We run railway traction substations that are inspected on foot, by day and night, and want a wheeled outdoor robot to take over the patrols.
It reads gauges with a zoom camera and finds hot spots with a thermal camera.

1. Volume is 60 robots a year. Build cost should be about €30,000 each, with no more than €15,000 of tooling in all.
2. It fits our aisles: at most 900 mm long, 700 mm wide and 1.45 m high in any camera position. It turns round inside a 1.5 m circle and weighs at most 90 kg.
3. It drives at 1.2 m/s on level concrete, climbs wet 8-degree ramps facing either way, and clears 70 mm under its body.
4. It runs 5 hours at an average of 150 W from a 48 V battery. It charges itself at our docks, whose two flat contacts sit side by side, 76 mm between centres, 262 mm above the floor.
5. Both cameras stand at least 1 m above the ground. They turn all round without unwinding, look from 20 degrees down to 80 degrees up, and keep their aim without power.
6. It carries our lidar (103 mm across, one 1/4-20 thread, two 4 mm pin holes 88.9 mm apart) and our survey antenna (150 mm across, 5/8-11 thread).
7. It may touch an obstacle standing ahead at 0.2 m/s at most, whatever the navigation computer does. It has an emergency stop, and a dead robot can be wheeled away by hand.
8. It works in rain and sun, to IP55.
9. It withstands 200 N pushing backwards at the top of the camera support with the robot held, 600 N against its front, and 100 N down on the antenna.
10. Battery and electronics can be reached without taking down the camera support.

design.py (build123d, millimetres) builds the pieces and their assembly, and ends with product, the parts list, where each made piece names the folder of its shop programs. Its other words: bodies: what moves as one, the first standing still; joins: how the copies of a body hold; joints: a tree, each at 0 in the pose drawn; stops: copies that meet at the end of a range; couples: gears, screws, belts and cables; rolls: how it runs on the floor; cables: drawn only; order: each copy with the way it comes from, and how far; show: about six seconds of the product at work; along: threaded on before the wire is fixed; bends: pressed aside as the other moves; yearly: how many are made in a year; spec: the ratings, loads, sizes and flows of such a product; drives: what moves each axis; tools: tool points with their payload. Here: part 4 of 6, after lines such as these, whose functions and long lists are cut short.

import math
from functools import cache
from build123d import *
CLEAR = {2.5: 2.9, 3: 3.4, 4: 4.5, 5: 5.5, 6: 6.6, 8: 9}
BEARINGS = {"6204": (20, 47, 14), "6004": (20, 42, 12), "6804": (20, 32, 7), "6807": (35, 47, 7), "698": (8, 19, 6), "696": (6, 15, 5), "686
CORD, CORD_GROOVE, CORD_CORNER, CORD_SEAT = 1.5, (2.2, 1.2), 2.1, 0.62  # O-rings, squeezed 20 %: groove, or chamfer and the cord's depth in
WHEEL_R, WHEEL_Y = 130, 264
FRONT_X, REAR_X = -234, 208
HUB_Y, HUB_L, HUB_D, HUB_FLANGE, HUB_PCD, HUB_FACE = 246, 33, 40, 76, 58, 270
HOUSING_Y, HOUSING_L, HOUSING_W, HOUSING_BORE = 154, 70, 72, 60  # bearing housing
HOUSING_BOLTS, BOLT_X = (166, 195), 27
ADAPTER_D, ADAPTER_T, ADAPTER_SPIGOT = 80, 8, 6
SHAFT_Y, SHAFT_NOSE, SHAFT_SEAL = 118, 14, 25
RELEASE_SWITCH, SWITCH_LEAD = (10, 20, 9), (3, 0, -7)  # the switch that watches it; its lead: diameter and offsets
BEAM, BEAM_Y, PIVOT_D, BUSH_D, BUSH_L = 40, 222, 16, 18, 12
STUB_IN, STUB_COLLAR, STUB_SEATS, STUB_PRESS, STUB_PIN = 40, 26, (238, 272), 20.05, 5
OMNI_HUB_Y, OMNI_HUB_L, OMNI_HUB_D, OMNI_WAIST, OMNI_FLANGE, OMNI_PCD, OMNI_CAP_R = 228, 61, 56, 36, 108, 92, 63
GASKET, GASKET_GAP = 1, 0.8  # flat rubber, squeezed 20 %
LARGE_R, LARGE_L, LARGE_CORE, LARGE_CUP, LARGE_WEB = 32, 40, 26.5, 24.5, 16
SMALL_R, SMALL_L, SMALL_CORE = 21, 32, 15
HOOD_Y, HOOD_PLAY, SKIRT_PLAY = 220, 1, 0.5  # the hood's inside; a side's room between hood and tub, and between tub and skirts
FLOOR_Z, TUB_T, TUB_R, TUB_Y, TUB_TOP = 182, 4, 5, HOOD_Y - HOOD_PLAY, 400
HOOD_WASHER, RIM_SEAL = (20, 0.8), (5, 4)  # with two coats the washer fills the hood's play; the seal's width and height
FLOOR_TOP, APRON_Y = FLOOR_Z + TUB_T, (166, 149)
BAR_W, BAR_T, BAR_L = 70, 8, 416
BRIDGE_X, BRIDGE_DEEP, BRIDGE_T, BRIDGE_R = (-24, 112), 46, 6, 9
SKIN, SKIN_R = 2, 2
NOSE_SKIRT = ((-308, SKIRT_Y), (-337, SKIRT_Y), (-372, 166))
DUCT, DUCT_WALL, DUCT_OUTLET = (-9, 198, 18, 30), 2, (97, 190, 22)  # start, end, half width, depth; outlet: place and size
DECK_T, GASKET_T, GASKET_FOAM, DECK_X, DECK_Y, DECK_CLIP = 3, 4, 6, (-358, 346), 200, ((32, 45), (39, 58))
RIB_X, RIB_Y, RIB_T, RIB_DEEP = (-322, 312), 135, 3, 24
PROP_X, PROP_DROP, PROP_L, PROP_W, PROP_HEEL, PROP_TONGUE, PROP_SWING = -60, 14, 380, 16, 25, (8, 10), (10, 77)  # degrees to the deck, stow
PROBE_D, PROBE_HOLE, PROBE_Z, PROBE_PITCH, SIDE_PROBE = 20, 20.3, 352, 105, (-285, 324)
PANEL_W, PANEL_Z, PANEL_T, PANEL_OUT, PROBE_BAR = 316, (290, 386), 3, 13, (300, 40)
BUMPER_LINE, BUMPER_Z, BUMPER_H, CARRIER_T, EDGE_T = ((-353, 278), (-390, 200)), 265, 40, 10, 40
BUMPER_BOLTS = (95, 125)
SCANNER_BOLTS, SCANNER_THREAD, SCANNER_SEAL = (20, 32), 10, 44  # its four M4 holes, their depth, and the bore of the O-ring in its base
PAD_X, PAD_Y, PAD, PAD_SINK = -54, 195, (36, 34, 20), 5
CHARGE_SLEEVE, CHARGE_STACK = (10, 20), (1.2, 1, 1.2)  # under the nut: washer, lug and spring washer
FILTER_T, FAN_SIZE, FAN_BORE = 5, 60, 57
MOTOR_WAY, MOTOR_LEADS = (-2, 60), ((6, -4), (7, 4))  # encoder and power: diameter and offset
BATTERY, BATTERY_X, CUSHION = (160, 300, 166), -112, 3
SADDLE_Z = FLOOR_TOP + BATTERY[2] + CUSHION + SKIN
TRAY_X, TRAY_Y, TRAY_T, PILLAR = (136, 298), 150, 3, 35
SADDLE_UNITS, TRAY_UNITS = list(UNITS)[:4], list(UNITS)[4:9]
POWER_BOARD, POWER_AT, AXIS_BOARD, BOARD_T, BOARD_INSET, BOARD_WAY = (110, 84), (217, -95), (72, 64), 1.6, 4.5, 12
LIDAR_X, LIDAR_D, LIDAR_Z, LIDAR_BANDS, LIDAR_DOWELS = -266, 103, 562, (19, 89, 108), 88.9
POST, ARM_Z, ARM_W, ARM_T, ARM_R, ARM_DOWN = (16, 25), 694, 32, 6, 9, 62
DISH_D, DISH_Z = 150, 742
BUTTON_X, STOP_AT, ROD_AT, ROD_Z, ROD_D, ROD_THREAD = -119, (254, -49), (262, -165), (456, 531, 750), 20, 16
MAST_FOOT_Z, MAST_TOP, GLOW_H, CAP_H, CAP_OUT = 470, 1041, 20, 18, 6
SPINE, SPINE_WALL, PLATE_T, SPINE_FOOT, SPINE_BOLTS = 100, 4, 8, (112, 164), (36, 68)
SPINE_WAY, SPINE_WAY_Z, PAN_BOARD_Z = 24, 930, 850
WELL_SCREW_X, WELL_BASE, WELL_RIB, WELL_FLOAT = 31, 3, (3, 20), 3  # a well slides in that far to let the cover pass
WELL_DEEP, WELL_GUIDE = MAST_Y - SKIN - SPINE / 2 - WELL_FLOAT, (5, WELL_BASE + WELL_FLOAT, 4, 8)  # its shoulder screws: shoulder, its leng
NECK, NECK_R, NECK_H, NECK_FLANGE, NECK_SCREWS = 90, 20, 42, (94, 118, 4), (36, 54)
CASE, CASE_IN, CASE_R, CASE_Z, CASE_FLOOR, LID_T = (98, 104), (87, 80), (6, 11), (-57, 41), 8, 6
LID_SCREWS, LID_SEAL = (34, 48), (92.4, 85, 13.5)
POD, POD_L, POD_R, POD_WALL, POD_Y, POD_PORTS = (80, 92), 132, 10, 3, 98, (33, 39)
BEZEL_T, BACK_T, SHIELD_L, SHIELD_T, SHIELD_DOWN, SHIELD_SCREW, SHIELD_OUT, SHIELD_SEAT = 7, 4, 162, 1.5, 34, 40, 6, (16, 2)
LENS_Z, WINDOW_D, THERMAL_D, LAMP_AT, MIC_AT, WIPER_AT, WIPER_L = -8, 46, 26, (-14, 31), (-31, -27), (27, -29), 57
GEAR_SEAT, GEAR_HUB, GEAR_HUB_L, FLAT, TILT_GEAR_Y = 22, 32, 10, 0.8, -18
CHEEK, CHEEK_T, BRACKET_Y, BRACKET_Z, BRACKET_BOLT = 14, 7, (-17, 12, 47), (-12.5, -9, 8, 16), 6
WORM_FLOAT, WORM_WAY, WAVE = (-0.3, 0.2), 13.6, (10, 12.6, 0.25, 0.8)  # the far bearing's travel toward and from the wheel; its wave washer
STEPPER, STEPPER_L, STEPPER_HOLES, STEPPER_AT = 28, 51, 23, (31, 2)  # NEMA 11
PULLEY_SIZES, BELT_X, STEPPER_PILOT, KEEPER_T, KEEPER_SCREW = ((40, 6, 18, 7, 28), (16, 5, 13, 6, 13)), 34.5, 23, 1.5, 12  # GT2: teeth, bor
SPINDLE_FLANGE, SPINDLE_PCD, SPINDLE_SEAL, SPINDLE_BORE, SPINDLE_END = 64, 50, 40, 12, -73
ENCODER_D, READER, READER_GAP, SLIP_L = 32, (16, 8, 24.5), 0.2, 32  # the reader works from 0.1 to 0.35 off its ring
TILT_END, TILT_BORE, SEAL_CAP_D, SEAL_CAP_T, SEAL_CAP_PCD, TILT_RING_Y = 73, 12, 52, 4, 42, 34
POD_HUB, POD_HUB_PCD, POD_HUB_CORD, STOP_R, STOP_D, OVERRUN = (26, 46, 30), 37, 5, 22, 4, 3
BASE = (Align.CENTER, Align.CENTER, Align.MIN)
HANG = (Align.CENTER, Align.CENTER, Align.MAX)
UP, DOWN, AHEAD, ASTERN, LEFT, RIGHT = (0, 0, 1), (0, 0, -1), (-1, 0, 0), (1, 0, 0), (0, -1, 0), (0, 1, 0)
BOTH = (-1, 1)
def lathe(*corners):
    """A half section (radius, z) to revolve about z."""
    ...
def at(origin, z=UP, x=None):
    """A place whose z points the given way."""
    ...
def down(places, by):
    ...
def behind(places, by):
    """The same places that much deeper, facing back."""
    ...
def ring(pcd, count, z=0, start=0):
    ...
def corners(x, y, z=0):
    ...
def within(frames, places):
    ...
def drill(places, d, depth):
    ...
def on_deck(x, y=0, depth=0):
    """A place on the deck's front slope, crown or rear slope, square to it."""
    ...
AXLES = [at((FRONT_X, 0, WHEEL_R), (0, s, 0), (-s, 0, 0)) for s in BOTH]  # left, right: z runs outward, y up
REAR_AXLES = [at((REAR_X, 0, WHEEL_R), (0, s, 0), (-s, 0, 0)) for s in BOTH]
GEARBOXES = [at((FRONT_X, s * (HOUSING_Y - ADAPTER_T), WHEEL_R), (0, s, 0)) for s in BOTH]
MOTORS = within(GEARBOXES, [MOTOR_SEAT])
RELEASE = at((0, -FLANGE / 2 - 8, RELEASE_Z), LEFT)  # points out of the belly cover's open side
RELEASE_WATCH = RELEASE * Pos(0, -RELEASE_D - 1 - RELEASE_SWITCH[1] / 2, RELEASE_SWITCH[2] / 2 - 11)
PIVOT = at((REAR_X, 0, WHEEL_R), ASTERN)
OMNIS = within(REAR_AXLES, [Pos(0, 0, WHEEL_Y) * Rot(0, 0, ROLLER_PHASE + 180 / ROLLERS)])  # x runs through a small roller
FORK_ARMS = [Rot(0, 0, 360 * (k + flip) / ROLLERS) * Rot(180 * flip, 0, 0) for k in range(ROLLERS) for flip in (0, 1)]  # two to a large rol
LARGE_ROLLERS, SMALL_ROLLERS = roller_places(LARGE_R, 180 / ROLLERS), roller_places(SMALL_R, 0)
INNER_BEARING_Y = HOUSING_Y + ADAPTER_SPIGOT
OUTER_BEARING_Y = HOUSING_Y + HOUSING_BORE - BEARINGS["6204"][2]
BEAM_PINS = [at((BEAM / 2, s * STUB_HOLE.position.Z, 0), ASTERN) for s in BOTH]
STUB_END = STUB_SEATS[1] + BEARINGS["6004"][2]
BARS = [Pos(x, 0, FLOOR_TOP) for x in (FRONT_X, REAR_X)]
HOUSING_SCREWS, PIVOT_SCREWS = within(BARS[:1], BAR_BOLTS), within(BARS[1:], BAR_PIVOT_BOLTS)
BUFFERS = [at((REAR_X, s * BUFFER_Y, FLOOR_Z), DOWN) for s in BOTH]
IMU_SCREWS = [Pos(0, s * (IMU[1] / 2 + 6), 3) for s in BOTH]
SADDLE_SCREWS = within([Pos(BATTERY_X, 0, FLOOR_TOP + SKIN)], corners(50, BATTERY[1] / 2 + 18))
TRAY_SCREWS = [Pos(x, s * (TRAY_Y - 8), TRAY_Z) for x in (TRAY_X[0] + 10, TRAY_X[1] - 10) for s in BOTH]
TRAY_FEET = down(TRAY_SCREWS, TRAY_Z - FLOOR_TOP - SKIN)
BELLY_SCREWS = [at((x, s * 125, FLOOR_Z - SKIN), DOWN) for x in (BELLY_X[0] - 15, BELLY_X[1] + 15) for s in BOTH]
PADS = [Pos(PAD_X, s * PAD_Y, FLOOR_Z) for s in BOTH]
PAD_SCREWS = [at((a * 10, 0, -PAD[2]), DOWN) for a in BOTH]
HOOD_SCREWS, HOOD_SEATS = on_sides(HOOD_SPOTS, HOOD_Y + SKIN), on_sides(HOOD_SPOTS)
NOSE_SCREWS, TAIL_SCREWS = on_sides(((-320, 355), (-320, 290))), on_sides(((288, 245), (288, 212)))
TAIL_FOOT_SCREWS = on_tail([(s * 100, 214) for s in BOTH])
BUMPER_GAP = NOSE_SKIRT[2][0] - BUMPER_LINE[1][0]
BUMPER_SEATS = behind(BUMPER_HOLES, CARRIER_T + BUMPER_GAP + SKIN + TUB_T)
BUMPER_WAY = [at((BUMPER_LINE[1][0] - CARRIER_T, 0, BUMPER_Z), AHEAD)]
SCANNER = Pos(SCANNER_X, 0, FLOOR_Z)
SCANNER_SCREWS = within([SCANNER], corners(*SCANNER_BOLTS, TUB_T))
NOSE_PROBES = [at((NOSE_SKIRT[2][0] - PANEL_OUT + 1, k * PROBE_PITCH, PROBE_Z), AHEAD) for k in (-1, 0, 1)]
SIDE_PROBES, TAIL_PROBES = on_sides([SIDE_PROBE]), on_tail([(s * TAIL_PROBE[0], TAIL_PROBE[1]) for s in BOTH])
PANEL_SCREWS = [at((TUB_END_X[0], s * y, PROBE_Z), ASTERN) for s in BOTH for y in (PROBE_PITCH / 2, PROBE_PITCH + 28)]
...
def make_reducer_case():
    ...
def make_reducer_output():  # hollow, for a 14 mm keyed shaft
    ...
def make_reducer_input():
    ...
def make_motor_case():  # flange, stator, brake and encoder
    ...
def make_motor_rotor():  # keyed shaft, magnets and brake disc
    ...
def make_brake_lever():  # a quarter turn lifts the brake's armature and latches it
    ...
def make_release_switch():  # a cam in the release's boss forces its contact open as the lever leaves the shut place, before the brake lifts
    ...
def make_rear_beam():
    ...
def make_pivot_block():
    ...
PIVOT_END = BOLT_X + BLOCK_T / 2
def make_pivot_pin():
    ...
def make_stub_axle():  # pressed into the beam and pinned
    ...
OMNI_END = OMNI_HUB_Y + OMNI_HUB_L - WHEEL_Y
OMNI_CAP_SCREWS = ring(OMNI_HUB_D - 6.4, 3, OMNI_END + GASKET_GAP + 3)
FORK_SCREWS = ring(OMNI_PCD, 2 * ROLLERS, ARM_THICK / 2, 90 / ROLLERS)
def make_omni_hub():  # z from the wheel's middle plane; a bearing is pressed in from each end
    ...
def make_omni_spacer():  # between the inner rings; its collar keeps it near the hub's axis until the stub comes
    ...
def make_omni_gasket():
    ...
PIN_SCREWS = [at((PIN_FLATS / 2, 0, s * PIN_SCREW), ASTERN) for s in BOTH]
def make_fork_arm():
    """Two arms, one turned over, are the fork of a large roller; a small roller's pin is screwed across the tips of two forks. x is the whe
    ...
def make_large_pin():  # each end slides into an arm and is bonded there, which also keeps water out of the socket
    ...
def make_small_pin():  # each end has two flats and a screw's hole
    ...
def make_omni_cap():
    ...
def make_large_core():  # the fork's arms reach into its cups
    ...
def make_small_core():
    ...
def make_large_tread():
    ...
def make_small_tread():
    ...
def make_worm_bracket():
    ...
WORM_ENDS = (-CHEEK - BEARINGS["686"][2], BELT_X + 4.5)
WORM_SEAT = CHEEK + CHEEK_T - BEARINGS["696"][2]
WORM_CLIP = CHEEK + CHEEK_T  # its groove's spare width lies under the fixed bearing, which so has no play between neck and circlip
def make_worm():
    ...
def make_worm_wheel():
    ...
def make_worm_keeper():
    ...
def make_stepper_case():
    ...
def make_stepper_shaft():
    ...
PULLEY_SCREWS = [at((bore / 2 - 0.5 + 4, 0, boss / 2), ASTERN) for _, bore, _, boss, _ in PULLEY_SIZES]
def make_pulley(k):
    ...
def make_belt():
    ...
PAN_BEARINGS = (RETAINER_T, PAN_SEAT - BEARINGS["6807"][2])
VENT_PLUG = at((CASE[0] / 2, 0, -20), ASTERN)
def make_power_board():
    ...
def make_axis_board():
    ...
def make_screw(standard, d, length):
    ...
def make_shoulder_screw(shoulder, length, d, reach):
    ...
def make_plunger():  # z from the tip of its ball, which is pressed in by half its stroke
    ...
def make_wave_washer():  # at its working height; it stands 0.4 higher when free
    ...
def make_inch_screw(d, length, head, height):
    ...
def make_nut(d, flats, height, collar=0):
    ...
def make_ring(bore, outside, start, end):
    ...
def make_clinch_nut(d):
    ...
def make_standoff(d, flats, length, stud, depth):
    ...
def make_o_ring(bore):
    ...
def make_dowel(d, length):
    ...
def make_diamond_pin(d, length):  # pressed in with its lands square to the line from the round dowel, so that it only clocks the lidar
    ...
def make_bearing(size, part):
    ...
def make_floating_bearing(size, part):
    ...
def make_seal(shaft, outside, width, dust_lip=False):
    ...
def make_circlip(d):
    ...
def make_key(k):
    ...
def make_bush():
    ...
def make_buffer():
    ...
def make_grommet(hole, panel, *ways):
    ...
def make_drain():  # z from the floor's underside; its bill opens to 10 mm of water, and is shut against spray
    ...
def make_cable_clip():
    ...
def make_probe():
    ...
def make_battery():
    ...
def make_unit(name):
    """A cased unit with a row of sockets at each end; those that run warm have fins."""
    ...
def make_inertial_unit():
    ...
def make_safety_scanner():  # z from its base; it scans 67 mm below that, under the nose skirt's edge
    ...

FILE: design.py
@cache
def make_lidar_base():
    with BuildPart() as base:
        revolve(lathe((0, 0), (LIDAR_D / 2 - 1, 0), (LIDAR_D / 2, 1), (LIDAR_D / 2, LIDAR_BANDS[0]), (0, LIDAR_BANDS[0])), Axis.Z)
        with Locations((LIDAR_D / 2 - 2, 4, 3)):
            Box(18, 11, 13, align=(Align.MIN, Align.CENTER, Align.MIN))  # angled outlet of its lead
        drill(behind([Pos()], 0), 6.35, 8)  # 1/4-20
        drill(behind(ring(LIDAR_DOWELS, 2, start=90), 0), 4.05, 6)
    return base.part


@cache
def make_lidar_window():
    with BuildPart() as window:
        revolve(lathe((0, LIDAR_BANDS[0]), (LIDAR_D / 2 - 0.5, LIDAR_BANDS[0]), (LIDAR_D / 2 - 0.5, LIDAR_BANDS[1]), (0, LIDAR_BANDS[1])), Axis.Z)
    return window.part


@cache
def make_lidar_top():
    with BuildPart() as top:
        revolve(lathe((0, LIDAR_BANDS[1]), (LIDAR_D / 2, LIDAR_BANDS[1]), (LIDAR_D / 2, LIDAR_BANDS[1] + 11, 4), (22, LIDAR_BANDS[2], 60), (0, LIDAR_BANDS[2])), Axis.Z)
    return top.part


DISH_RIM, DISH_SOCKET = DISH_Z - ARM_Z, (34, -22, 20)


@cache
def make_dish_base():
    with BuildPart() as base:
        revolve(lathe((0, 0), (19, 0), (19, 20), (34, 30), (DISH_D / 2 - 5, DISH_RIM - 4), (0, DISH_RIM - 4)), Axis.Z)
        with Locations(DISH_SOCKET):
            Cylinder(6, 16, align=BASE)  # TNC
        drill(behind([Pos()], 0), 15.9, 18)  # 5/8-11
    return base.part


@cache
def make_dish_rim():
    with BuildPart() as rim:
        revolve(lathe((0, DISH_RIM - 4), (DISH_D / 2, DISH_RIM - 4, 3), (DISH_D / 2, DISH_RIM + 3, 3), (0, DISH_RIM + 3)), Axis.Z)
    return rim.part


@cache
def make_dish_dome():
    with BuildPart() as dome:
        revolve(lathe((0, DISH_RIM + 3), (DISH_D / 2 - 3, DISH_RIM + 3), (DISH_D / 2 - 9, DISH_RIM + 9, 14), (24, DISH_RIM + 22, 140), (0, DISH_RIM + 22)), Axis.Z)
    return dome.part


@cache
def make_rod_base():
    high, r = ROD_Z[1] - ROD_Z[0], ROD_D / 2
    with BuildPart() as base:
        revolve(lathe((0, -ROD_THREAD), (8, -ROD_THREAD), (8, 0), (13, 0), (13, 3), (8.5, 3), (8.5, 8), (r, 8), (r, 24), (8.5, 24), (8.5, 28), (r, 28), (r, high), (0, high)), Axis.Z)  # N bulkhead
    return base.part


@cache
def make_rod_tube():
    low, high, r = ROD_Z[1] - ROD_Z[0], ROD_Z[2] - ROD_Z[0], ROD_D / 2
    with BuildPart() as tube:
        revolve(lathe((0, low), (r, low), (r, high - 18), (r + 1.5, high - 18), (r + 1.5, high, 3), (0, high)), Axis.Z)
    return tube.part


@cache
def make_stop_body():
    with BuildPart() as body:
        revolve(lathe((0, -44), (10.8, -44), (10.8, -14), (11, -14), (11, 0), (13, 0), (13, 9), (12, 10), (8.1, 10), (8.1, -4), (0, -4)), Axis.Z)
    return body.part


@cache
def make_stop_head():
    with BuildPart() as head:
        revolve(lathe((0, 0), (8, 0), (8, 15), (17.5, 15, 1), (17.5, 24, 4), (6, 27, 20), (0, 27)), Axis.Z)
    return head.part


@cache
def make_power_button():
    with BuildPart() as button:
        revolve(lathe((0, -30), (10.8, -30), (10.8, -14), (11, -14), (11, 0), (21, 0), (21, 5, 2), (17, 6), (16, 12, 4), (5, 14, 20), (0, 14)), Axis.Z)
    return button.part


@cache
def make_reset_button():
    with BuildPart() as button:
        revolve(lathe((0, -30), (10.8, -30), (10.8, -14), (11, -14), (11, 0), (14, 0), (14, 4, 1), (10, 4), (10, 6, 1), (0, 6)), Axis.Z)
    return button.part


@cache
def make_main_switch():
    with BuildPart() as switch:
        revolve(lathe((0, -38), (10.8, -38), (10.8, -14), (11, -14), (11, 0), (19, 0), (18, 6), (4.05, 6), (4.05, -3.9), (5.1, -3.9), (5.1, -6), (0, -6)), Axis.Z)
    return switch.part


@cache
def make_switch_knob():
    with BuildPart() as knob:
        with Locations((0, 0, 6.3)):
            Box(9, 32, 11, align=BASE)
            fillet(knob.edges().filter_by(Axis.Z), 3)
        revolve(lathe((0, 6.3), (4, 6.3), (4, -4), (5, -4), (5, -5.9), (0, -5.9)), Axis.Z)
    return knob.part


@cache
def make_fan():
    with BuildPart() as fan:
        with BuildSketch():
            RectangleRounded(FAN_SIZE, FAN_SIZE, 4)
            Circle(FAN_BORE / 2, mode=Mode.SUBTRACT)
            Circle(13)
        extrude(amount=-25)
        with Locations(*[Rot(0, 0, 360 * k / 7) * Pos(20, 0, -12.5) * Rot(40, 0, 0) for k in range(7)]):
            Box(18, 1.2, 20)
        drill(FAN_SCREWS, 4.3, 25)
    return fan.part


@cache
def make_speaker():
    with BuildPart() as speaker:
        revolve(lathe((0, -6), (8, -6), (21, 0), (25, 0), (25, -3), (13, -10), (13, -18), (0, -18)), Axis.Z)
    return speaker.part


@cache
def make_status_lamp():
    with BuildPart() as lamp:
        revolve(lathe((0, 0), (17, 0), (17, 18, 6), (0, 18)), Axis.Z)
    return lamp.part


@cache
def make_strobe():
    with BuildPart() as strobe:
        with BuildSketch():
            RectangleRounded(28, 104, 8)
        extrude(amount=22)
        fillet(strobe.edges().group_by(Axis.Z)[-1], 4)
    return strobe.part


@cache
def make_reader():
    with BuildPart() as reader:
        Box(*READER, align=HANG)
        drill(READER_SCREWS, 3, 7)
    return reader.part


@cache
def make_stud(d, length, head=0, height=0):
    """A round part that stands in a hole, with a head above z = 0 if it has one."""
    with BuildPart() as part:
        Cylinder(d / 2, length, align=HANG)
        if head:
            Cylinder(head / 2, height, align=BASE)
    return part.part


# ---------------------------------------------------------------- where every copy stands
HERE = [Location()]
along = lambda frames, *heights: within(frames, [Pos(0, 0, z) for z in heights])
ROLLER_BEARINGS = [p for rollers, span in ((LARGE_ROLLERS, LARGE_WEB), (SMALL_ROLLERS, SMALL_L)) for p in along(within(OMNIS, rollers), -span / 2, span / 2 - BEARINGS["698"][2])]
PLACES = {
    # chassis
    "Chassis tub": HERE,
    "Mast bridge": HERE,
    "Cross bar": BARS,
    "Belly cover": HERE,
    "Lift pad": PADS,
    "Floor nut": behind(SADDLE_SCREWS + TRAY_FEET + BELLY_SCREWS, SKIN + TUB_T),
    "Tub nut": behind(HOOD_SEATS + down(TAIL_FOOT_SCREWS, SKIN), TUB_T) + behind(within(PADS, PAD_SCREWS), PAD[2] + TUB_T),
    "Belly screw": BELLY_SCREWS,
    "Pad screw": down(within(PADS, PAD_SCREWS), PAD_SINK),
    "Grommet": MOTOR_WAYS,
    "Drain": FLOOR_DRAINS,
    "Cable clip": CLIPS,
    "Nose filler": BOTH_CORNERS,
    "Tail filler": BOTH_CORNERS,
    # front drives
    "Bearing housing": AXLES,
    "Drive spacer": along(AXLES, INNER_BEARING_Y + BEARINGS["6204"][2]),
    "Reducer adapter": AXLES,
    "Drive shaft": AXLES,
    "Wheel hub": AXLES,
    "Hub washer": along(AXLES, HUB_Y + HUB_L),
    "Rim": AXLES,
    "Tyre": along(AXLES, WHEEL_Y),
    "Wheel bearing inner": along(AXLES, INNER_BEARING_Y, OUTER_BEARING_Y),
    "Wheel bearing outer": along(AXLES, INNER_BEARING_Y, OUTER_BEARING_Y),
    "Wheel seal": along(AXLES, HOUSING_Y + HOUSING_L - 1),
    "Shaft circlip": behind(along(AXLES, INNER_BEARING_Y), 0) + along(REAR_AXLES, STUB_END),
    "Reducer key": within(AXLES, [key_place(0)]),
    "Hub key": within(AXLES, [key_place(1)]),
    "Reducer case": GEARBOXES,
    "Reducer output": along(AXLES, HOUSING_Y - ADAPTER_T),
    "Reducer input": MOTORS,
    "Motor case": MOTORS,
    "Motor rotor": MOTORS,
    "Brake lever": within(MOTORS, [RELEASE]),
    "Release switch": within(MOTORS, [RELEASE_WATCH]),
    "Housing screw": HOUSING_SCREWS + PIVOT_SCREWS,
    "Reducer screw": within(GEARBOXES, behind(FLANGE_BOLTS, 8)),
    "Motor screw": within(MOTORS, behind(FLANGE_BOLTS, 7)),
    "Hub screw": along(AXLES, HUB_Y + HUB_L + 4),
    "Wheel screw": within(AXLES, RIM_BOLTS),
    # rear axle
    "Rear beam": [Pos(REAR_X, 0, WHEEL_R)],
    "Pivot block": along([at((REAR_X, 0, WHEEL_R), ASTERN, RIGHT)], -BOLT_X, BOLT_X),
    "Pivot pin": [PIVOT],
    "Stub axle": REAR_AXLES,
    "Pivot bush": [at((REAR_X + s * BEAM / 2, 0, WHEEL_R), (s, 0, 0)) for s in BOTH],
    "Pivot circlip": along([PIVOT], PIVOT_END),
    "Buffer": BUFFERS,
    "Stub pin": within([Pos(REAR_X, 0, WHEEL_R)], BEAM_PINS),
    "Omni hub": OMNIS,
    "Omni spacer": OMNIS,
    "Fork arm": within(OMNIS, FORK_ARMS),
    "Omni cap": OMNIS,
    "Omni gasket": along(OMNIS, OMNI_END + (GASKET + GASKET_GAP) / 2),
    "Large core": within(OMNIS, LARGE_ROLLERS),
    "Large tread": within(OMNIS, LARGE_ROLLERS),
    "Small core": within(OMNIS, SMALL_ROLLERS),
    "Small tread": within(OMNIS, SMALL_ROLLERS),
    "Large pin": within(OMNIS, LARGE_ROLLERS),
    "Small pin": within(OMNIS, SMALL_ROLLERS),
    "Pin screw": within(within(OMNIS, SMALL_ROLLERS), PIN_SCREWS),
    "Roller bearing inner": ROLLER_BEARINGS,
    "Roller bearing outer": ROLLER_BEARINGS,
    "Omni bearing inner": along(REAR_AXLES, *STUB_SEATS),
    "Omni bearing outer": along(REAR_AXLES, *STUB_SEATS),
    "Omni seal": behind(along(REAR_AXLES, OMNI_HUB_Y + 1), 0),
    "Fork screw": within(OMNIS, FORK_SCREWS),
    "Omni cap screw": within(OMNIS, OMNI_CAP_SCREWS),
    # supply and controls
    "Battery": [Pos(BATTERY_X, 0, FLOOR_TOP)],
    "Battery saddle": HERE,
    "Battery cushion": [Pos(BATTERY_X + s * 58, 0, SADDLE_Z - SKIN) for s in BOTH],
    "Power tray": HERE,
    "Computer": UNIT_AT["Computer"],
    "Network switch": UNIT_AT["Network switch"],
    "Radio": UNIT_AT["Radio"],
    "Satellite receiver": UNIT_AT["Satellite receiver"],
    "Converter": UNIT_AT["Converter"],
    "Safety relay": UNIT_AT["Safety relay"],
    "Edge relay": UNIT_AT["Edge relay"],
    "Contactor": UNIT_AT["Contactor"],
    "Fuse block": UNIT_AT["Fuse block"],
    "Servo driver": UNIT_AT["Servo driver"],
    "Inertial unit": [BARS[0] * Pos(0, 0, BAR_T)],
    "Safety scanner": [SCANNER],
    "Floor ring": down([SCANNER], CORD_GROOVE[1] / 2),
    "Floor screw": SCANNER_SCREWS,
    "Power board": [POWER_SEAT],
    "Tray standoff": within([POWER_SEAT], board_holes(POWER_BOARD, -10)),
    "Unit screw": unit_screws(SADDLE_UNITS, SKIN) + unit_screws(TRAY_UNITS, TRAY_T),
    "Tray pillar": down(TRAY_SCREWS, TRAY_T),
    "Driver screw": unit_screws(["Servo driver"], TUB_T) + within([BARS[0] * Pos(0, 0, BAR_T)], IMU_SCREWS),
    "Tray screw": SADDLE_SCREWS + TRAY_SCREWS,
    "Board screw": within([POWER_SEAT], board_holes(POWER_BOARD, BOARD_T)) + within([PAN_BOARD, TILT_BOARD], board_holes(AXIS_BOARD, BOARD_T)),
    # nose, tail and bumper
    "Nose skirt": HERE,
    "Tail skirt": HERE,
    "Probe panel": HERE,
    "Skirt nut": behind(NOSE_SCREWS + TAIL_SCREWS, TUB_T + SKIRT_PLAY + SKIN),
    "Skirt screw": NOSE_SCREWS + TAIL_SCREWS + TAIL_FOOT_SCREWS,
    "Panel insert": down(PANEL_SCREWS + within([CHARGER], CHARGE_SCREWS), SKIN) + down(BOSS_SCREWS, DECK_T),
    "Panel screw": PANEL_SCREWS + within([CHARGER], CHARGE_SCREWS) + BOSS_SCREWS,
    "Corner screw": CORNER_SCREWS,
    "Corner nut": behind(CORNER_SCREWS, PANEL_T + SKIN),
    "Nose probe": NOSE_PROBES,
    "Side probe": SIDE_PROBES + TAIL_PROBES,
    "Probe nut": behind(NOSE_PROBES, PANEL_OUT - 1 + SKIN) + behind(SIDE_PROBES, TUB_T) + behind(TAIL_PROBES, SKIN),
    "Bumper grommet": down(BUMPER_WAY, CARRIER_T + BUMPER_GAP),
    "Nose seal": HERE,
    "Tail seal": HERE,
    "Bumper carrier": HERE,
    "Bumper block": [at((NOSE_SKIRT[2][0], s * sum(BUMPER_BOLTS) / 2, BUMPER_Z), AHEAD) for s in BOTH],
    "Contact edge": HERE,
    "Bumper screw": down(BUMPER_SEATS, -1.6),
    "Bumper washer": BUMPER_SEATS,
    "Charging block": [CHARGER],
    "Charging plate": within([CHARGER], CHARGE_STUDS),
    "Charging screw": within([CHARGER], CHARGE_STUDS),
    "Charging sleeve": CHARGE_POSTS,
    "Charging washer": CHARGE_POSTS,
    "Charging nut": along(CHARGE_POSTS, sum(CHARGE_STACK)),
    "Charging lug": along(CHARGE_POSTS, CHARGE_STACK[0]),
    "Lug washer": along(CHARGE_POSTS, sum(CHARGE_STACK[:2])),
    "Main switch": [SWITCH_SEAT],
    "Switch knob": [SWITCH_SEAT],
    "Reset button": [RESET_SEAT],
    "Panel nut": behind([SWITCH, RESET], SKIN) + behind([BUTTON, STOP], DECK_T),
    "Panel gasket": along(PANEL_HOLES, GASKET_GAP / 2),
    "Fan": down([FAN], SKIN),
    "Fan filter": HERE,
    "Fan screw": within([FAN], FAN_SCREWS),
    "Fan nut": behind(within([FAN], FAN_SCREWS), SKIN + 25),
    "Speaker": down([SPEAKER], SKIN),
    # hood and deck
    "Hood side": [Pos(0, -HOOD_Y, 0), Pos(0, HOOD_Y + SKIN, 0)],
    "Hood nose": HERE,
    "Hood tail": HERE,
    "Hood top": HERE,
    "Rear hood top": HERE,
    "Vent duct": DUCTS,
    "Vent filter": within(DUCTS, [Pos(DUCT_OUTLET[0], 0, DUCT[3])]),
    "Nose band": HERE,
    "Nose lamp": HERE,
    "Hood nut": behind(DECK_SCREWS, HOOD_UNDER),
    "Hood screw": HOOD_SCREWS,
    "Hood washer": HOOD_SEATS,
    "Rim seal": [Pos(0, s * (HOOD_Y - RIM_SEAL[0] / 2), 0) for s in BOTH],
    "Deck screw": DECK_SCREWS,
    "Deck spacer": down(DECK_SCREWS, DECK_T),
    "Deck gasket": HERE,
    "Deck": HERE,
    "Deck rib": [Pos(0, s * RIB_Y, 0) for s in BOTH],
    "Cross rib": [on_deck(x - s * RIB_T, 0, DECK_T) for x, s in zip(RIB_X, BOTH)],
    "Deck prop": [PROP_PIVOT * Pos(0, s * PROP_Y, 0) * Rot(0, PROP_SWING[0], 0) for s in BOTH],
    "Prop washer": along(PROP_AXES, RIB_T / 2, 1.5 * RIB_T + 1),
    "Prop screw": along(PROP_AXES, 1.5 * RIB_T + 2),
    "Prop nut": behind(PROP_AXES, RIB_T / 2),
    "Mast trim": HERE,
    "Power button": [BUTTON_SEAT],
    "Stop body": [STOP_SEAT],
    "Stop head": [STOP_SEAT],
    "Antenna boss": HERE,
    "Rod base": [ROD],
    "Rod tube": [ROD],
    "Rod nut": behind([ROD], 3),
    "Lidar pedestal": HERE,
    "Cable plug": WAY_PLUGS,
    "Antenna post": HERE,
    "Antenna arm": HERE,
    "Lidar base": [LIDAR],
    "Lidar window": [LIDAR],
    "Lidar top": [LIDAR],
    "Lidar dowel": LIDAR_PINS[:1],
    "Diamond pin": LIDAR_PINS[1:],
    "Lidar screw": behind([LIDAR], 10),
    "Dish base": [DISH],
    "Dish rim": [DISH],
    "Dish dome": [DISH],
    "Dish screw": behind([DISH], ARM_T),
    "Pedestal screw": PEDESTAL_SCREWS,
    "Post screw": POST_SCREWS,
    "Arm screw": ARM_SCREWS,
    # mast
    "Spine": HERE,
    "Spine foot": HERE,
    "Spine head": HERE,
    "Spine screw": down(SPINE_SCREWS, -1.6),

    "Spine nut": behind(SPINE_SCREWS, PLATE_T + BRIDGE_T + 1.6),
    "Spine washer": SPINE_SCREWS + behind(SPINE_SCREWS, PLATE_T + BRIDGE_T),
    "Spine grommet": SPINE_WAYS,
    "Mast door": [DOOR_AT],
    "Door gasket": [DOOR_AT],
    "Door screw": within([DOOR_AT], DOOR_SCREWS),
    "Door pillar": down(DOOR_FEET, -DOOR_PILLAR),
    "Upper well seal": WELL_AT["Upper"],
    "Lower well seal": WELL_AT["Lower"],
    "Band seal": HERE,
    "Upper lamp well": WELL_AT["Upper"],
    "Lower lamp well": WELL_AT["Lower"],
    "Well insert": WELL_INSERTS,
    "Well screw": WELL_SCREWS,
    "Status lamp": along(WELL_AT["Upper"], WELL_BASE),
    "Red strobe": along(WELL_AT["Lower"][:1], WELL_BASE),
    "Blue strobe": along(WELL_AT["Lower"][1:], WELL_BASE),
    "Mast cover": HERE,
    "Cover screw": down(WELL_INSERTS, -SKIN),
    "Mast band": HERE,
    "Mast lamp": HERE,
    "Cap sleeve": down(CAP_BOLTS, CAP_H - 3),
    "Mast cap": HERE,
    "Cap screw": CAP_BOLTS,
    "Axis board": [PAN_BOARD, TILT_BOARD],
    "Board standoff": within([PAN_BOARD, TILT_BOARD], board_holes(AXIS_BOARD)),
    # worm drives: pan first, then tilt
    "Worm bracket": WORM_SETS,
    "Worm": within(WORM_SETS, [WORM_AXIS]),
    "Worm wheel": GEARS,
    "Worm keeper": within(WORM_SETS, [at((CHEEK + CHEEK_T, 0, 0), ASTERN)]),
    "Worm bearing inner": along(within(WORM_SETS, [WORM_AXIS]), WORM_ENDS[0]),
    "Worm bearing outer": along(within(WORM_SETS, [WORM_AXIS]), WORM_ENDS[0]),
    "Fixed bearing inner": along(within(WORM_SETS, [WORM_AXIS]), WORM_SEAT),
    "Fixed bearing outer": along(within(WORM_SETS, [WORM_AXIS]), WORM_SEAT),
    "Worm circlip": along(within(WORM_SETS, [WORM_AXIS]), WORM_CLIP),
    "Worm washer": along(within(WORM_SETS, [WORM_AXIS]), WORM_ENDS[0] - WAVE[3]),
    "Worm plunger": within(WORM_SETS, [PLUNGER]),
    "Stepper case": within(WORM_SETS, [STEPPER_SEAT]),
    "Stepper shaft": within(WORM_SETS, [STEPPER_SEAT]),
    "Worm pulley": within(WORM_SETS, PULLEYS[:1]),
    "Motor pulley": within(WORM_SETS, PULLEYS[1:]),
    "Belt": within(WORM_SETS, [at((BELT_X, 0, 0), ASTERN, (0, *STEPPER_AT))]),
    "Pulley screw": within(WORM_SETS, [pulley * screw for pulley, screw in zip(PULLEYS, PULLEY_SCREWS)]),
    "Stepper screw": within(WORM_SETS, STEPPER_SCREWS),
    "Keeper screw": within(WORM_SETS, KEEPER_SCREWS) + within([SLIP_RING], SLIP_SCREWS),
    "Gear screw": within(GEARS, [GEAR_SCREW]) + within(POD_HUBS, [POD_SET_SCREW]),
    "Encoder ring": [NECK_AT * Pos(0, 0, PAN_RING_Z), TILT_AXIS * Pos(0, 0, -TILT_RING_Y)],
    "Encoder reader": READERS,
    "Reader shim": READERS[1:],
    # pan
    "Neck": [NECK_AT],
    "Pan spindle": [SPINDLE],
    "Pan spacer": along([NECK_AT], PAN_BEARINGS[0] + BEARINGS["6807"][2]),
    "Pan retainer": [NECK_AT],
    "Stirrup": [NECK_AT],
    "Pan bearing inner": along([NECK_AT], *PAN_BEARINGS),
    "Pan bearing outer": along([NECK_AT], *PAN_BEARINGS),
    "Pan seal": along([NECK_AT], NECK_H),
    "Pan circlip": behind(along([NECK_AT], PAN_BEARINGS[0]), 0),
    "Slip ring case": [SLIP_RING],
    "Slip ring rotor": [SLIP_RING],
    "Slip ring bush": along([NECK_AT], SPINDLE_END),
    "Neck ring": behind([NECK_AT], 0),
    "Retainer screw": within([NECK_AT], RETAINER_SCREWS),
    "Stirrup screw": within([NECK_AT], STIRRUP_SCREWS),
    "Reader screw": within([NECK_AT], PAN_READER_SCREWS),
    "Pan bracket screw": within(WORM_SETS[:1], PAN_BRACKET_SCREWS),
    "Neck screw": within([NECK_AT], corners(*NECK_SCREWS, NECK_FLANGE[2])),
    # tilt
    "Head case": [HEAD],
    "Head lid": [HEAD],
    "Tilt shaft": [TILT_AXIS],
    "Seal cap": within([HEAD], CASE_SIDES),
    "Tilt bearing inner": down(within([HEAD], CASE_SIDES), (CASE[1] - CASE_IN[1]) / 2),
    "Tilt bearing outer": down(within([HEAD], CASE_SIDES), (CASE[1] - CASE_IN[1]) / 2),
    "Tilt seal": along(within([HEAD], CASE_SIDES), SEAL_CAP_T),
    "Lid ring": along([HEAD], LID_Z),
    "Cap ring": down(within([HEAD], CASE_SIDES), CORD_SEAT),
    "Spindle ring": along([HEAD], CASE_Z[0] + CORD_SEAT),
    "Hub ring": along(POD_HUBS, POD_HUB_CORD),
    "Stop dowel": within([HEAD], behind(STOP_DOWELS, 0)),
    "Stop pin": [GEARS[1] * Rot(0, 0, 180) * GEAR_SCREW * Pos(0, 0, -3.8)],
    "Vent plug": [HEAD * VENT_PLUG],
    "Spindle screw": within([HEAD], SPINDLE_SCREWS),
    "Seal cap screw": within([HEAD], within(CASE_SIDES, SEAL_CAP_SCREWS)),
    "Lid screw": within([HEAD], corners(*LID_SCREWS, LID_Z + LID_T)) + down(within(READERS[1:], READER_SCREWS), -LID_T - READER_SHIM),
    "Tilt bracket screw": within(WORM_SETS[1:], TILT_BRACKET_SCREWS),
    # pods: zoom first, then thermal
    "Pod": PODS,
    "Pod hub": POD_HUBS,
    "Sun shield": PODS,
    "Zoom bezel": POD_FRONTS[:1],
    "Thermal bezel": POD_FRONTS[1:],
    "Pod back": POD_BACKS,
    "Pod gasket": down(POD_BACKS + POD_FRONTS, (GASKET + GASKET_GAP) / 2),
    "Camera sled": along(PODS, POD_WALL - POD[1] / 2),
    "Zoom camera": CAMERAS[:1],
    "Thermal camera": CAMERAS[1:],
    "Zoom window": [POD_FRONTS[0] * Pos(0, LENS_Z, BEZEL_T)],
    "Thermal window": [POD_FRONTS[1] * Pos(0, LENS_Z, BEZEL_T - 3)],
    "Head lamp": [POD_FRONTS[0] * Pos(*LAMP_AT, BEZEL_T)],
    "Microphone": [POD_FRONTS[0] * Pos(*MIC_AT, BEZEL_T)],
    "Wiper case": [WIPER],
    "Wiper shaft": [WIPER],
    "Wiper seal": along([WIPER], BEZEL_T),
    "Wiper arm": [WIPER],
    "Wiper screw": [WIPER * WIPER_SCREW],
    "Wiper blade": [WIPER],
    "Pod hub screw": within(POD_HUBS, POD_HUB_SCREWS),
    "Cross screw": within(POD_HUBS, [POD_CROSS_SCREW]),
    "Bezel screw": within(POD_FRONTS, corners(*POD_PORTS, BEZEL_T)),
    "Pod back screw": within(POD_BACKS, corners(*POD_PORTS, BACK_T)),
    "Camera screw": within(PODS, CAMERA_SCREWS),
    "Shield screw": within(PODS, SHIELD_SCREWS),
}

if __name__ == "__main__":
    assembly = Compound(children=[
        Location() * make_chassis_tub(),  # Chassis tub-1
        Location() * make_mast_bridge(),  # Mast bridge-1
        *[place * make_cross_bar() for place in PLACES["Cross bar"]],  # Cross bar
        Location() * make_belly_cover(),  # Belly cover-1
        *[place * make_lift_pad() for place in PLACES["Lift pad"]],  # Lift pad
        *[place * make_clinch_nut(5) for place in PLACES["Floor nut"]],  # Floor nut
        *[place * make_clinch_nut(4) for place in PLACES["Tub nut"]],  # Tub nut
        *[place * make_screw("ISO7380", 5, 10) for place in PLACES["Belly screw"]],  # Belly screw
        *[place * make_screw("ISO7380", 4, 22) for place in PLACES["Pad screw"]],  # Pad screw
        *[place * make_grommet(25, TUB_T, *MOTOR_LEADS, SWITCH_LEAD) for place in PLACES["Grommet"]],  # Grommet
        *[place * make_drain() for place in PLACES["Drain"]],  # Drain
        *[place * make_cable_clip() for place in PLACES["Cable clip"]],  # Cable clip
        *[place * make_nose_filler() for place in PLACES["Nose filler"]],  # Nose filler
        *[place * make_tail_filler() for place in PLACES["Tail filler"]],  # Tail filler
        *[place * make_bearing_housing() for place in PLACES["Bearing housing"]],  # Bearing housing
        *[place * make_drive_spacer() for place in PLACES["Drive spacer"]],  # Drive spacer
        *[place * make_reducer_adapter() for place in PLACES["Reducer adapter"]],  # Reducer adapter
        *[place * make_drive_shaft() for place in PLACES["Drive shaft"]],  # Drive shaft
        *[place * make_wheel_hub() for place in PLACES["Wheel hub"]],  # Wheel hub
        *[place * make_hub_washer() for place in PLACES["Hub washer"]],  # Hub washer
        *[place * make_rim() for place in PLACES["Rim"]],  # Rim
        *[place * make_tyre() for place in PLACES["Tyre"]],  # Tyre
        *[place * make_bearing("6204", "inner") for place in PLACES["Wheel bearing inner"]],  # Wheel bearing inner
        *[place * make_bearing("6204", "outer") for place in PLACES["Wheel bearing outer"]],  # Wheel bearing outer
        *[place * make_seal(SHAFT_SEAL, 40, 7, True) for place in PLACES["Wheel seal"]],  # Wheel seal
        *[place * make_circlip(20) for place in PLACES["Shaft circlip"]],  # Shaft circlip
        *[place * make_key(0) for place in PLACES["Reducer key"]],  # Reducer key
        *[place * make_key(1) for place in PLACES["Hub key"]],  # Hub key
        *[place * make_reducer_case() for place in PLACES["Reducer case"]],  # Reducer case
        *[place * make_reducer_output() for place in PLACES["Reducer output"]],  # Reducer output
        *[place * make_reducer_input() for place in PLACES["Reducer input"]],  # Reducer input
        *[place * make_motor_case() for place in PLACES["Motor case"]],  # Motor case
        *[place * make_motor_rotor() for place in PLACES["Motor rotor"]],  # Motor rotor
        *[place * make_brake_lever() for place in PLACES["Brake lever"]],  # Brake lever
        *[place * make_release_switch() for place in PLACES["Release switch"]],  # Release switch
        *[place * make_screw("ISO4762", 6, 25) for place in PLACES["Housing screw"]],  # Housing screw
        *[place * make_screw("ISO4762", 5, 25) for place in PLACES["Reducer screw"]],  # Reducer screw
        *[place * make_screw("ISO4762", 5, 16) for place in PLACES["Motor screw"]],  # Motor screw
        *[place * make_screw("ISO7380", 8, 20) for place in PLACES["Hub screw"]],  # Hub screw
        *[place * make_screw("ISO4762", 6, 20) for place in PLACES["Wheel screw"]],  # Wheel screw
        *[place * make_rear_beam() for place in PLACES["Rear beam"]],  # Rear beam
        *[place * make_pivot_block() for place in PLACES["Pivot block"]],  # Pivot block
        *[place * make_pivot_pin() for place in PLACES["Pivot pin"]],  # Pivot pin
        *[place * make_stub_axle() for place in PLACES["Stub axle"]],  # Stub axle
        *[place * make_bush() for place in PLACES["Pivot bush"]],  # Pivot bush
        *[place * make_circlip(PIVOT_D) for place in PLACES["Pivot circlip"]],  # Pivot circlip
        *[place * make_buffer() for place in PLACES["Buffer"]],  # Buffer
        *[place * make_ring(STUB_PIN - 2, STUB_PIN, -BEAM, 0) for place in PLACES["Stub pin"]],  # Stub pin
        *[place * make_omni_hub() for place in PLACES["Omni hub"]],  # Omni hub
        *[place * make_omni_spacer() for place in PLACES["Omni spacer"]],  # Omni spacer
        *[place * make_fork_arm() for place in PLACES["Fork arm"]],  # Fork arm
        *[place * make_omni_cap() for place in PLACES["Omni cap"]],  # Omni cap
        *[place * make_omni_gasket() for place in PLACES["Omni gasket"]],  # Omni gasket
        *[place * make_large_core() for place in PLACES["Large core"]],  # Large core
        *[place * make_large_tread() for place in PLACES["Large tread"]],  # Large tread
        *[place * make_small_core() for place in PLACES["Small core"]],  # Small core
        *[place * make_small_tread() for place in PLACES["Small tread"]],  # Small tread
        *[place * make_large_pin() for place in PLACES["Large pin"]],  # Large pin
        *[place * make_small_pin() for place in PLACES["Small pin"]],  # Small pin
        *[place * make_screw("ISO4762", 3, 10) for place in PLACES["Pin screw"]],  # Pin screw
        *[place * make_bearing("698", "inner") for place in PLACES["Roller bearing inner"]],  # Roller bearing inner
        *[place * make_bearing("698", "outer") for place in PLACES["Roller bearing outer"]],  # Roller bearing outer
        *[place * make_bearing("6004", "inner") for place in PLACES["Omni bearing inner"]],  # Omni bearing inner
        *[place * make_bearing("6004", "outer") for place in PLACES["Omni bearing outer"]],  # Omni bearing outer
        *[place * make_seal(STUB_COLLAR, BEARINGS["6004"][1], 7, True) for place in PLACES["Omni seal"]],  # Omni seal
        *[place * make_screw("ISO4762", 5, 25) for place in PLACES["Fork screw"]],  # Fork screw
        *[place * make_screw("ISO7380", 3, 10) for place in PLACES["Omni cap screw"]],  # Omni cap screw
        *[place * make_battery() for place in PLACES["Battery"]],  # Battery
        Location() * make_battery_saddle(),  # Battery saddle-1
        *[place * make_battery_cushion() for place in PLACES["Battery cushion"]],  # Battery cushion
        Location() * make_power_tray(),  # Power tray-1
        *[place * make_unit("Computer") for place in PLACES["Computer"]],  # Computer
        *[place * make_unit("Network switch") for place in PLACES["Network switch"]],  # Network switch
        *[place * make_unit("Radio") for place in PLACES["Radio"]],  # Radio
        *[place * make_unit("Satellite receiver") for place in PLACES["Satellite receiver"]],  # Satellite receiver
        *[place * make_unit("Converter") for place in PLACES["Converter"]],  # Converter
        *[place * make_unit("Safety relay") for place in PLACES["Safety relay"]],  # Safety relay
        *[place * make_unit("Edge relay") for place in PLACES["Edge relay"]],  # Edge relay
        *[place * make_unit("Contactor") for place in PLACES["Contactor"]],  # Contactor
        *[place * make_unit("Fuse block") for place in PLACES["Fuse block"]],  # Fuse block
        *[place * make_unit("Servo driver") for place in PLACES["Servo driver"]],  # Servo driver
        *[place * make_inertial_unit() for place in PLACES["Inertial unit"]],  # Inertial unit
        *[place * make_safety_scanner() for place in PLACES["Safety scanner"]],  # Safety scanner
        *[place * make_o_ring(SCANNER_SEAL) for place in PLACES["Floor ring"]],  # Floor ring
        *[place * make_screw("ISO7380", 4, 12) for place in PLACES["Floor screw"]],  # Floor screw
        *[place * make_power_board() for place in PLACES["Power board"]],  # Power board
        *[place * make_ring(3, 4.2, 0, 10) for place in PLACES["Tray standoff"]],  # Tray standoff
        *[place * make_screw("ISO7380", 4, 8) for place in PLACES["Unit screw"]],  # Unit screw
        *[place * make_standoff(5, 8, PILLAR, 8, 10) for place in PLACES["Tray pillar"]],  # Tray pillar
        *[place * make_screw("ISO7380", 4, 10) for place in PLACES["Driver screw"]],  # Driver screw
        *[place * make_screw("ISO7380", 5, 10) for place in PLACES["Tray screw"]],  # Tray screw
        *[place * make_screw("ISO7380", 3, 6) for place in PLACES["Board screw"]],  # Board screw
        Location() * make_nose_skirt(),  # Nose skirt-1
        Location() * make_tail_skirt(),  # Tail skirt-1
        Location() * make_probe_panel(),  # Probe panel-1
        *[place * make_clinch_nut(4) for place in PLACES["Skirt nut"]],  # Skirt nut
        *[place * make_screw("ISO7380", 4, 10) for place in PLACES["Skirt screw"]],  # Skirt screw
        *[place * make_ring(4, 5, -6, 0) for place in PLACES["Panel insert"]],  # Panel insert
        *[place * make_screw("ISO7380", 4, 8) for place in PLACES["Panel screw"]],  # Panel screw
        *[place * make_screw("ISO7380", 4, 8) for place in PLACES["Corner screw"]],  # Corner screw
        *[place * make_clinch_nut(4) for place in PLACES["Corner nut"]],  # Corner nut
        *[place * make_probe() for place in PLACES["Nose probe"]],  # Nose probe
        *[place * make_probe() for place in PLACES["Side probe"]],  # Side probe
        *[place * make_nut(PROBE_D, 24, 4) for place in PLACES["Probe nut"]],  # Probe nut
        *[place * make_grommet(10, SKIN + TUB_T, (5, 0)) for place in PLACES["Bumper grommet"]],  # Bumper grommet
        Location() * make_nose_seal(),  # Nose seal-1
        Location() * make_tail_seal(),  # Tail seal-1
        Location() * make_bumper_carrier(),  # Bumper carrier-1
        *[place * make_bumper_block() for place in PLACES["Bumper block"]],  # Bumper block
        Location() * make_contact_edge(),  # Contact edge-1
        *[place * make_screw("ISO4762", 6, 35) for place in PLACES["Bumper screw"]],  # Bumper screw
        *[place * make_ring(6.4, 12, 0, 1.6) for place in PLACES["Bumper washer"]],  # Bumper washer
        *[place * make_charging_block() for place in PLACES["Charging block"]],  # Charging block
        *[place * make_charging_plate() for place in PLACES["Charging plate"]],  # Charging plate
        *[place * make_screw("ISO10642", 5, 35) for place in PLACES["Charging screw"]],  # Charging screw
        *[place * make_ring(5.3, CHARGE_SLEEVE[0], -CHARGE_SLEEVE[1], 0) for place in PLACES["Charging sleeve"]],  # Charging sleeve
        *[place * make_ring(5.3, 15, 0, CHARGE_STACK[0]) for place in PLACES["Charging washer"]],  # Charging washer
        *[place * make_nut(5, 8, 4.7) for place in PLACES["Charging nut"]],  # Charging nut
        *[place * make_ring(5.3, 10, 0, CHARGE_STACK[1]) for place in PLACES["Charging lug"]],  # Charging lug
        *[place * make_ring(5.3, 11, 0, CHARGE_STACK[2]) for place in PLACES["Lug washer"]],  # Lug washer
        *[place * make_main_switch() for place in PLACES["Main switch"]],  # Main switch
        *[place * make_switch_knob() for place in PLACES["Switch knob"]],  # Switch knob
        *[place * make_reset_button() for place in PLACES["Reset button"]],  # Reset button
        *[place * make_nut(22, 26, 4) for place in PLACES["Panel nut"]],  # Panel nut
        *[place * make_ring(22, 26, -GASKET / 2, GASKET / 2) for place in PLACES["Panel gasket"]],  # Panel gasket
        *[place * make_fan() for place in PLACES["Fan"]],  # Fan
        Location() * make_fan_filter(),  # Fan filter-1
        *[place * make_screw("ISO7380", 4, 35) for place in PLACES["Fan screw"]],  # Fan screw
        *[place * make_nut(4, 7, 3.2, 1.8) for place in PLACES["Fan nut"]],  # Fan nut
        *[place * make_speaker() for place in PLACES["Speaker"]],  # Speaker
        *[place * make_hood_side() for place in PLACES["Hood side"]],  # Hood side
        Location() * make_hood_nose(),  # Hood nose-1
        Location() * make_hood_tail(),  # Hood tail-1
        Location() * make_hood_top(),  # Hood top-1
        Location() * make_rear_hood_top(),  # Rear hood top-1
        *[place * make_vent_duct() for place in PLACES["Vent duct"]],  # Vent duct
        *[place * make_vent_filter() for place in PLACES["Vent filter"]],  # Vent filter
        Location() * make_nose_band(),  # Nose band-1
        Location() * make_nose_leds(),  # Nose lamp-1
        *[place * make_clinch_nut(4) for place in PLACES["Hood nut"]],  # Hood nut
        *[place * make_screw("ISO7380", 4, 10) for place in PLACES["Hood screw"]],  # Hood screw
        *[place * make_ring(CLEAR[4], HOOD_WASHER[0], 0, HOOD_WASHER[1]) for place in PLACES["Hood washer"]],  # Hood washer
        *[place * make_rim_seal() for place in PLACES["Rim seal"]],  # Rim seal
        *[place * make_screw("ISO7380", 4, 12) for place in PLACES["Deck screw"]],  # Deck screw
        *[place * make_ring(4.3, 8, -GASKET_T, 0) for place in PLACES["Deck spacer"]],  # Deck spacer
        Location() * make_deck_gasket(),  # Deck gasket-1
        Location() * make_deck(),  # Deck-1
        *[place * make_deck_rib() for place in PLACES["Deck rib"]],  # Deck rib
        *[place * make_cross_rib() for place in PLACES["Cross rib"]],  # Cross rib
        *[place * make_deck_prop() for place in PLACES["Deck prop"]],  # Deck prop
        *[place * make_ring(5.3, 10, 0, 1) for place in PLACES["Prop washer"]],  # Prop washer
        *[place * make_screw("ISO7380", 5, 16) for place in PLACES["Prop screw"]],  # Prop screw
        *[place * make_nut(5, 8, 4.7, 1.5) for place in PLACES["Prop nut"]],  # Prop nut
        Location() * make_mast_trim(),  # Mast trim-1
        *[place * make_power_button() for place in PLACES["Power button"]],  # Power button
        *[place * make_stop_body() for place in PLACES["Stop body"]],  # Stop body
        *[place * make_stop_head() for place in PLACES["Stop head"]],  # Stop head
        Location() * make_antenna_boss(),  # Antenna boss-1
        *[place * make_rod_base() for place in PLACES["Rod base"]],  # Rod base
        *[place * make_rod_tube() for place in PLACES["Rod tube"]],  # Rod tube
        *[place * make_nut(16, 19, 3) for place in PLACES["Rod nut"]],  # Rod nut
        Location() * make_lidar_pedestal(),  # Lidar pedestal-1
        *[place * make_cable_plug() for place in PLACES["Cable plug"]],  # Cable plug
        Location() * make_antenna_post(),  # Antenna post-1
        Location() * make_antenna_arm(),  # Antenna arm-1
        *[place * make_lidar_base() for place in PLACES["Lidar base"]],  # Lidar base
        *[place * make_lidar_window() for place in PLACES["Lidar window"]],  # Lidar window
        *[place * make_lidar_top() for place in PLACES["Lidar top"]],  # Lidar top
        *[place * make_dowel(4, 12) for place in PLACES["Lidar dowel"]],  # Lidar dowel
        *[place * make_diamond_pin(4, 12) for place in PLACES["Diamond pin"]],  # Diamond pin
        *[place * make_inch_screw(6.35, 15.9, 11.1, 4) for place in PLACES["Lidar screw"]],  # Lidar screw
        *[place * make_dish_base() for place in PLACES["Dish base"]],  # Dish base
        *[place * make_dish_rim() for place in PLACES["Dish rim"]],  # Dish rim
        *[place * make_dish_dome() for place in PLACES["Dish dome"]],  # Dish dome
        *[place * make_inch_screw(15.9, 22.2, 23.8, 10) for place in PLACES["Dish screw"]],  # Dish screw
        *[place * make_screw("ISO7380", 5, 12) for place in PLACES["Pedestal screw"]],  # Pedestal screw
        *[place * make_screw("ISO7380", 4, 22) for place in PLACES["Post screw"]],  # Post screw
        *[place * make_screw("ISO7380", 4, 16) for place in PLACES["Arm screw"]],  # Arm screw
        Location() * make_spine(),  # Spine-1
        Location() * make_spine_foot(),  # Spine foot-1
        Location() * make_spine_head(),  # Spine head-1
        *[place * make_screw("ISO4762", 8, 30) for place in PLACES["Spine screw"]],  # Spine screw
        *[place * make_nut(8, 13, 6.8, 2.4) for place in PLACES["Spine nut"]],  # Spine nut
        *[place * make_ring(8.4, 16, 0, 1.6) for place in PLACES["Spine washer"]],  # Spine washer
        *[place * make_grommet(SPINE_WAY, SPINE_WALL, (19, 0)) for place in PLACES["Spine grommet"]],  # Spine grommet
        *[place * make_mast_door() for place in PLACES["Mast door"]],  # Mast door
        *[place * make_door_gasket() for place in PLACES["Door gasket"]],  # Door gasket
        *[place * make_screw("ISO7380", 4, 8) for place in PLACES["Door screw"]],  # Door screw
        *[place * make_standoff(4, 7, DOOR_PILLAR, 6, 8) for place in PLACES["Door pillar"]],  # Door pillar
        *[place * make_well_seal("Upper") for place in PLACES["Upper well seal"]],  # Upper well seal
        *[place * make_well_seal("Lower") for place in PLACES["Lower well seal"]],  # Lower well seal
        Location() * make_band_seal(),  # Band seal-1
        *[place * make_upper_lamp_well() for place in PLACES["Upper lamp well"]],  # Upper lamp well
        *[place * make_lower_lamp_well() for place in PLACES["Lower lamp well"]],  # Lower lamp well
        *[place * make_ring(6, 7, -8, 0) for place in PLACES["Well insert"]],  # Well insert

        *[place * make_shoulder_screw(*WELL_GUIDE) for place in PLACES["Well screw"]],  # Well screw
        *[place * make_status_lamp() for place in PLACES["Status lamp"]],  # Status lamp
        *[place * make_strobe() for place in PLACES["Red strobe"]],  # Red strobe
        *[place * make_strobe() for place in PLACES["Blue strobe"]],  # Blue strobe
        Location() * make_mast_cover(),  # Mast cover-1
        *[place * make_screw("ISO7380", 6, 10) for place in PLACES["Cover screw"]],  # Cover screw
        Location() * make_mast_band(),  # Mast band-1
        Location() * make_mast_leds(),  # Mast lamp-1
        *[place * make_ring(5.3, 8, -GLOW_H, 0) for place in PLACES["Cap sleeve"]],  # Cap sleeve
        Location() * make_mast_cap(),  # Mast cap-1
        *[place * make_screw("ISO7380", 5, 45) for place in PLACES["Cap screw"]],  # Cap screw
        *[place * make_axis_board() for place in PLACES["Axis board"]],  # Axis board
        *[place * make_standoff(3, 5.5, 6, 4, 5) for place in PLACES["Board standoff"]],  # Board standoff
        *[place * make_worm_bracket() for place in PLACES["Worm bracket"]],  # Worm bracket
        *[place * make_worm() for place in PLACES["Worm"]],  # Worm
        *[place * make_worm_wheel() for place in PLACES["Worm wheel"]],  # Worm wheel
        *[place * make_worm_keeper() for place in PLACES["Worm keeper"]],  # Worm keeper
        *[place * make_floating_bearing("686", "inner") for place in PLACES["Worm bearing inner"]],  # Worm bearing inner
        *[place * make_floating_bearing("686", "outer") for place in PLACES["Worm bearing outer"]],  # Worm bearing outer
        *[place * make_bearing("696", "inner") for place in PLACES["Fixed bearing inner"]],  # Fixed bearing inner
        *[place * make_bearing("696", "outer") for place in PLACES["Fixed bearing outer"]],  # Fixed bearing outer
        *[place * make_circlip(6) for place in PLACES["Worm circlip"]],  # Worm circlip
        *[place * make_wave_washer() for place in PLACES["Worm washer"]],  # Worm washer
        *[place * make_plunger() for place in PLACES["Worm plunger"]],  # Worm plunger
        *[place * make_stepper_case() for place in PLACES["Stepper case"]],  # Stepper case
        *[place * make_stepper_shaft() for place in PLACES["Stepper shaft"]],  # Stepper shaft
        *[place * make_pulley(0) for place in PLACES["Worm pulley"]],  # Worm pulley
        *[place * make_pulley(1) for place in PLACES["Motor pulley"]],  # Motor pulley
        *[place * make_belt() for place in PLACES["Belt"]],  # Belt
        *[place * make_screw("ISO4026", 3, 4) for place in PLACES["Pulley screw"]],  # Pulley screw
        *[place * make_screw("ISO7380", 2.5, 10) for place in PLACES["Stepper screw"]],  # Stepper screw
        *[place * make_screw("ISO7380", 2.5, 6) for place in PLACES["Keeper screw"]],  # Keeper screw
        *[place * make_screw("ISO4026", 4, 5) for place in PLACES["Gear screw"]],  # Gear screw
        *[place * make_ring(GEAR_SEAT, ENCODER_D, -3, 3) for place in PLACES["Encoder ring"]],  # Encoder ring
        *[place * make_reader() for place in PLACES["Encoder reader"]],  # Encoder reader
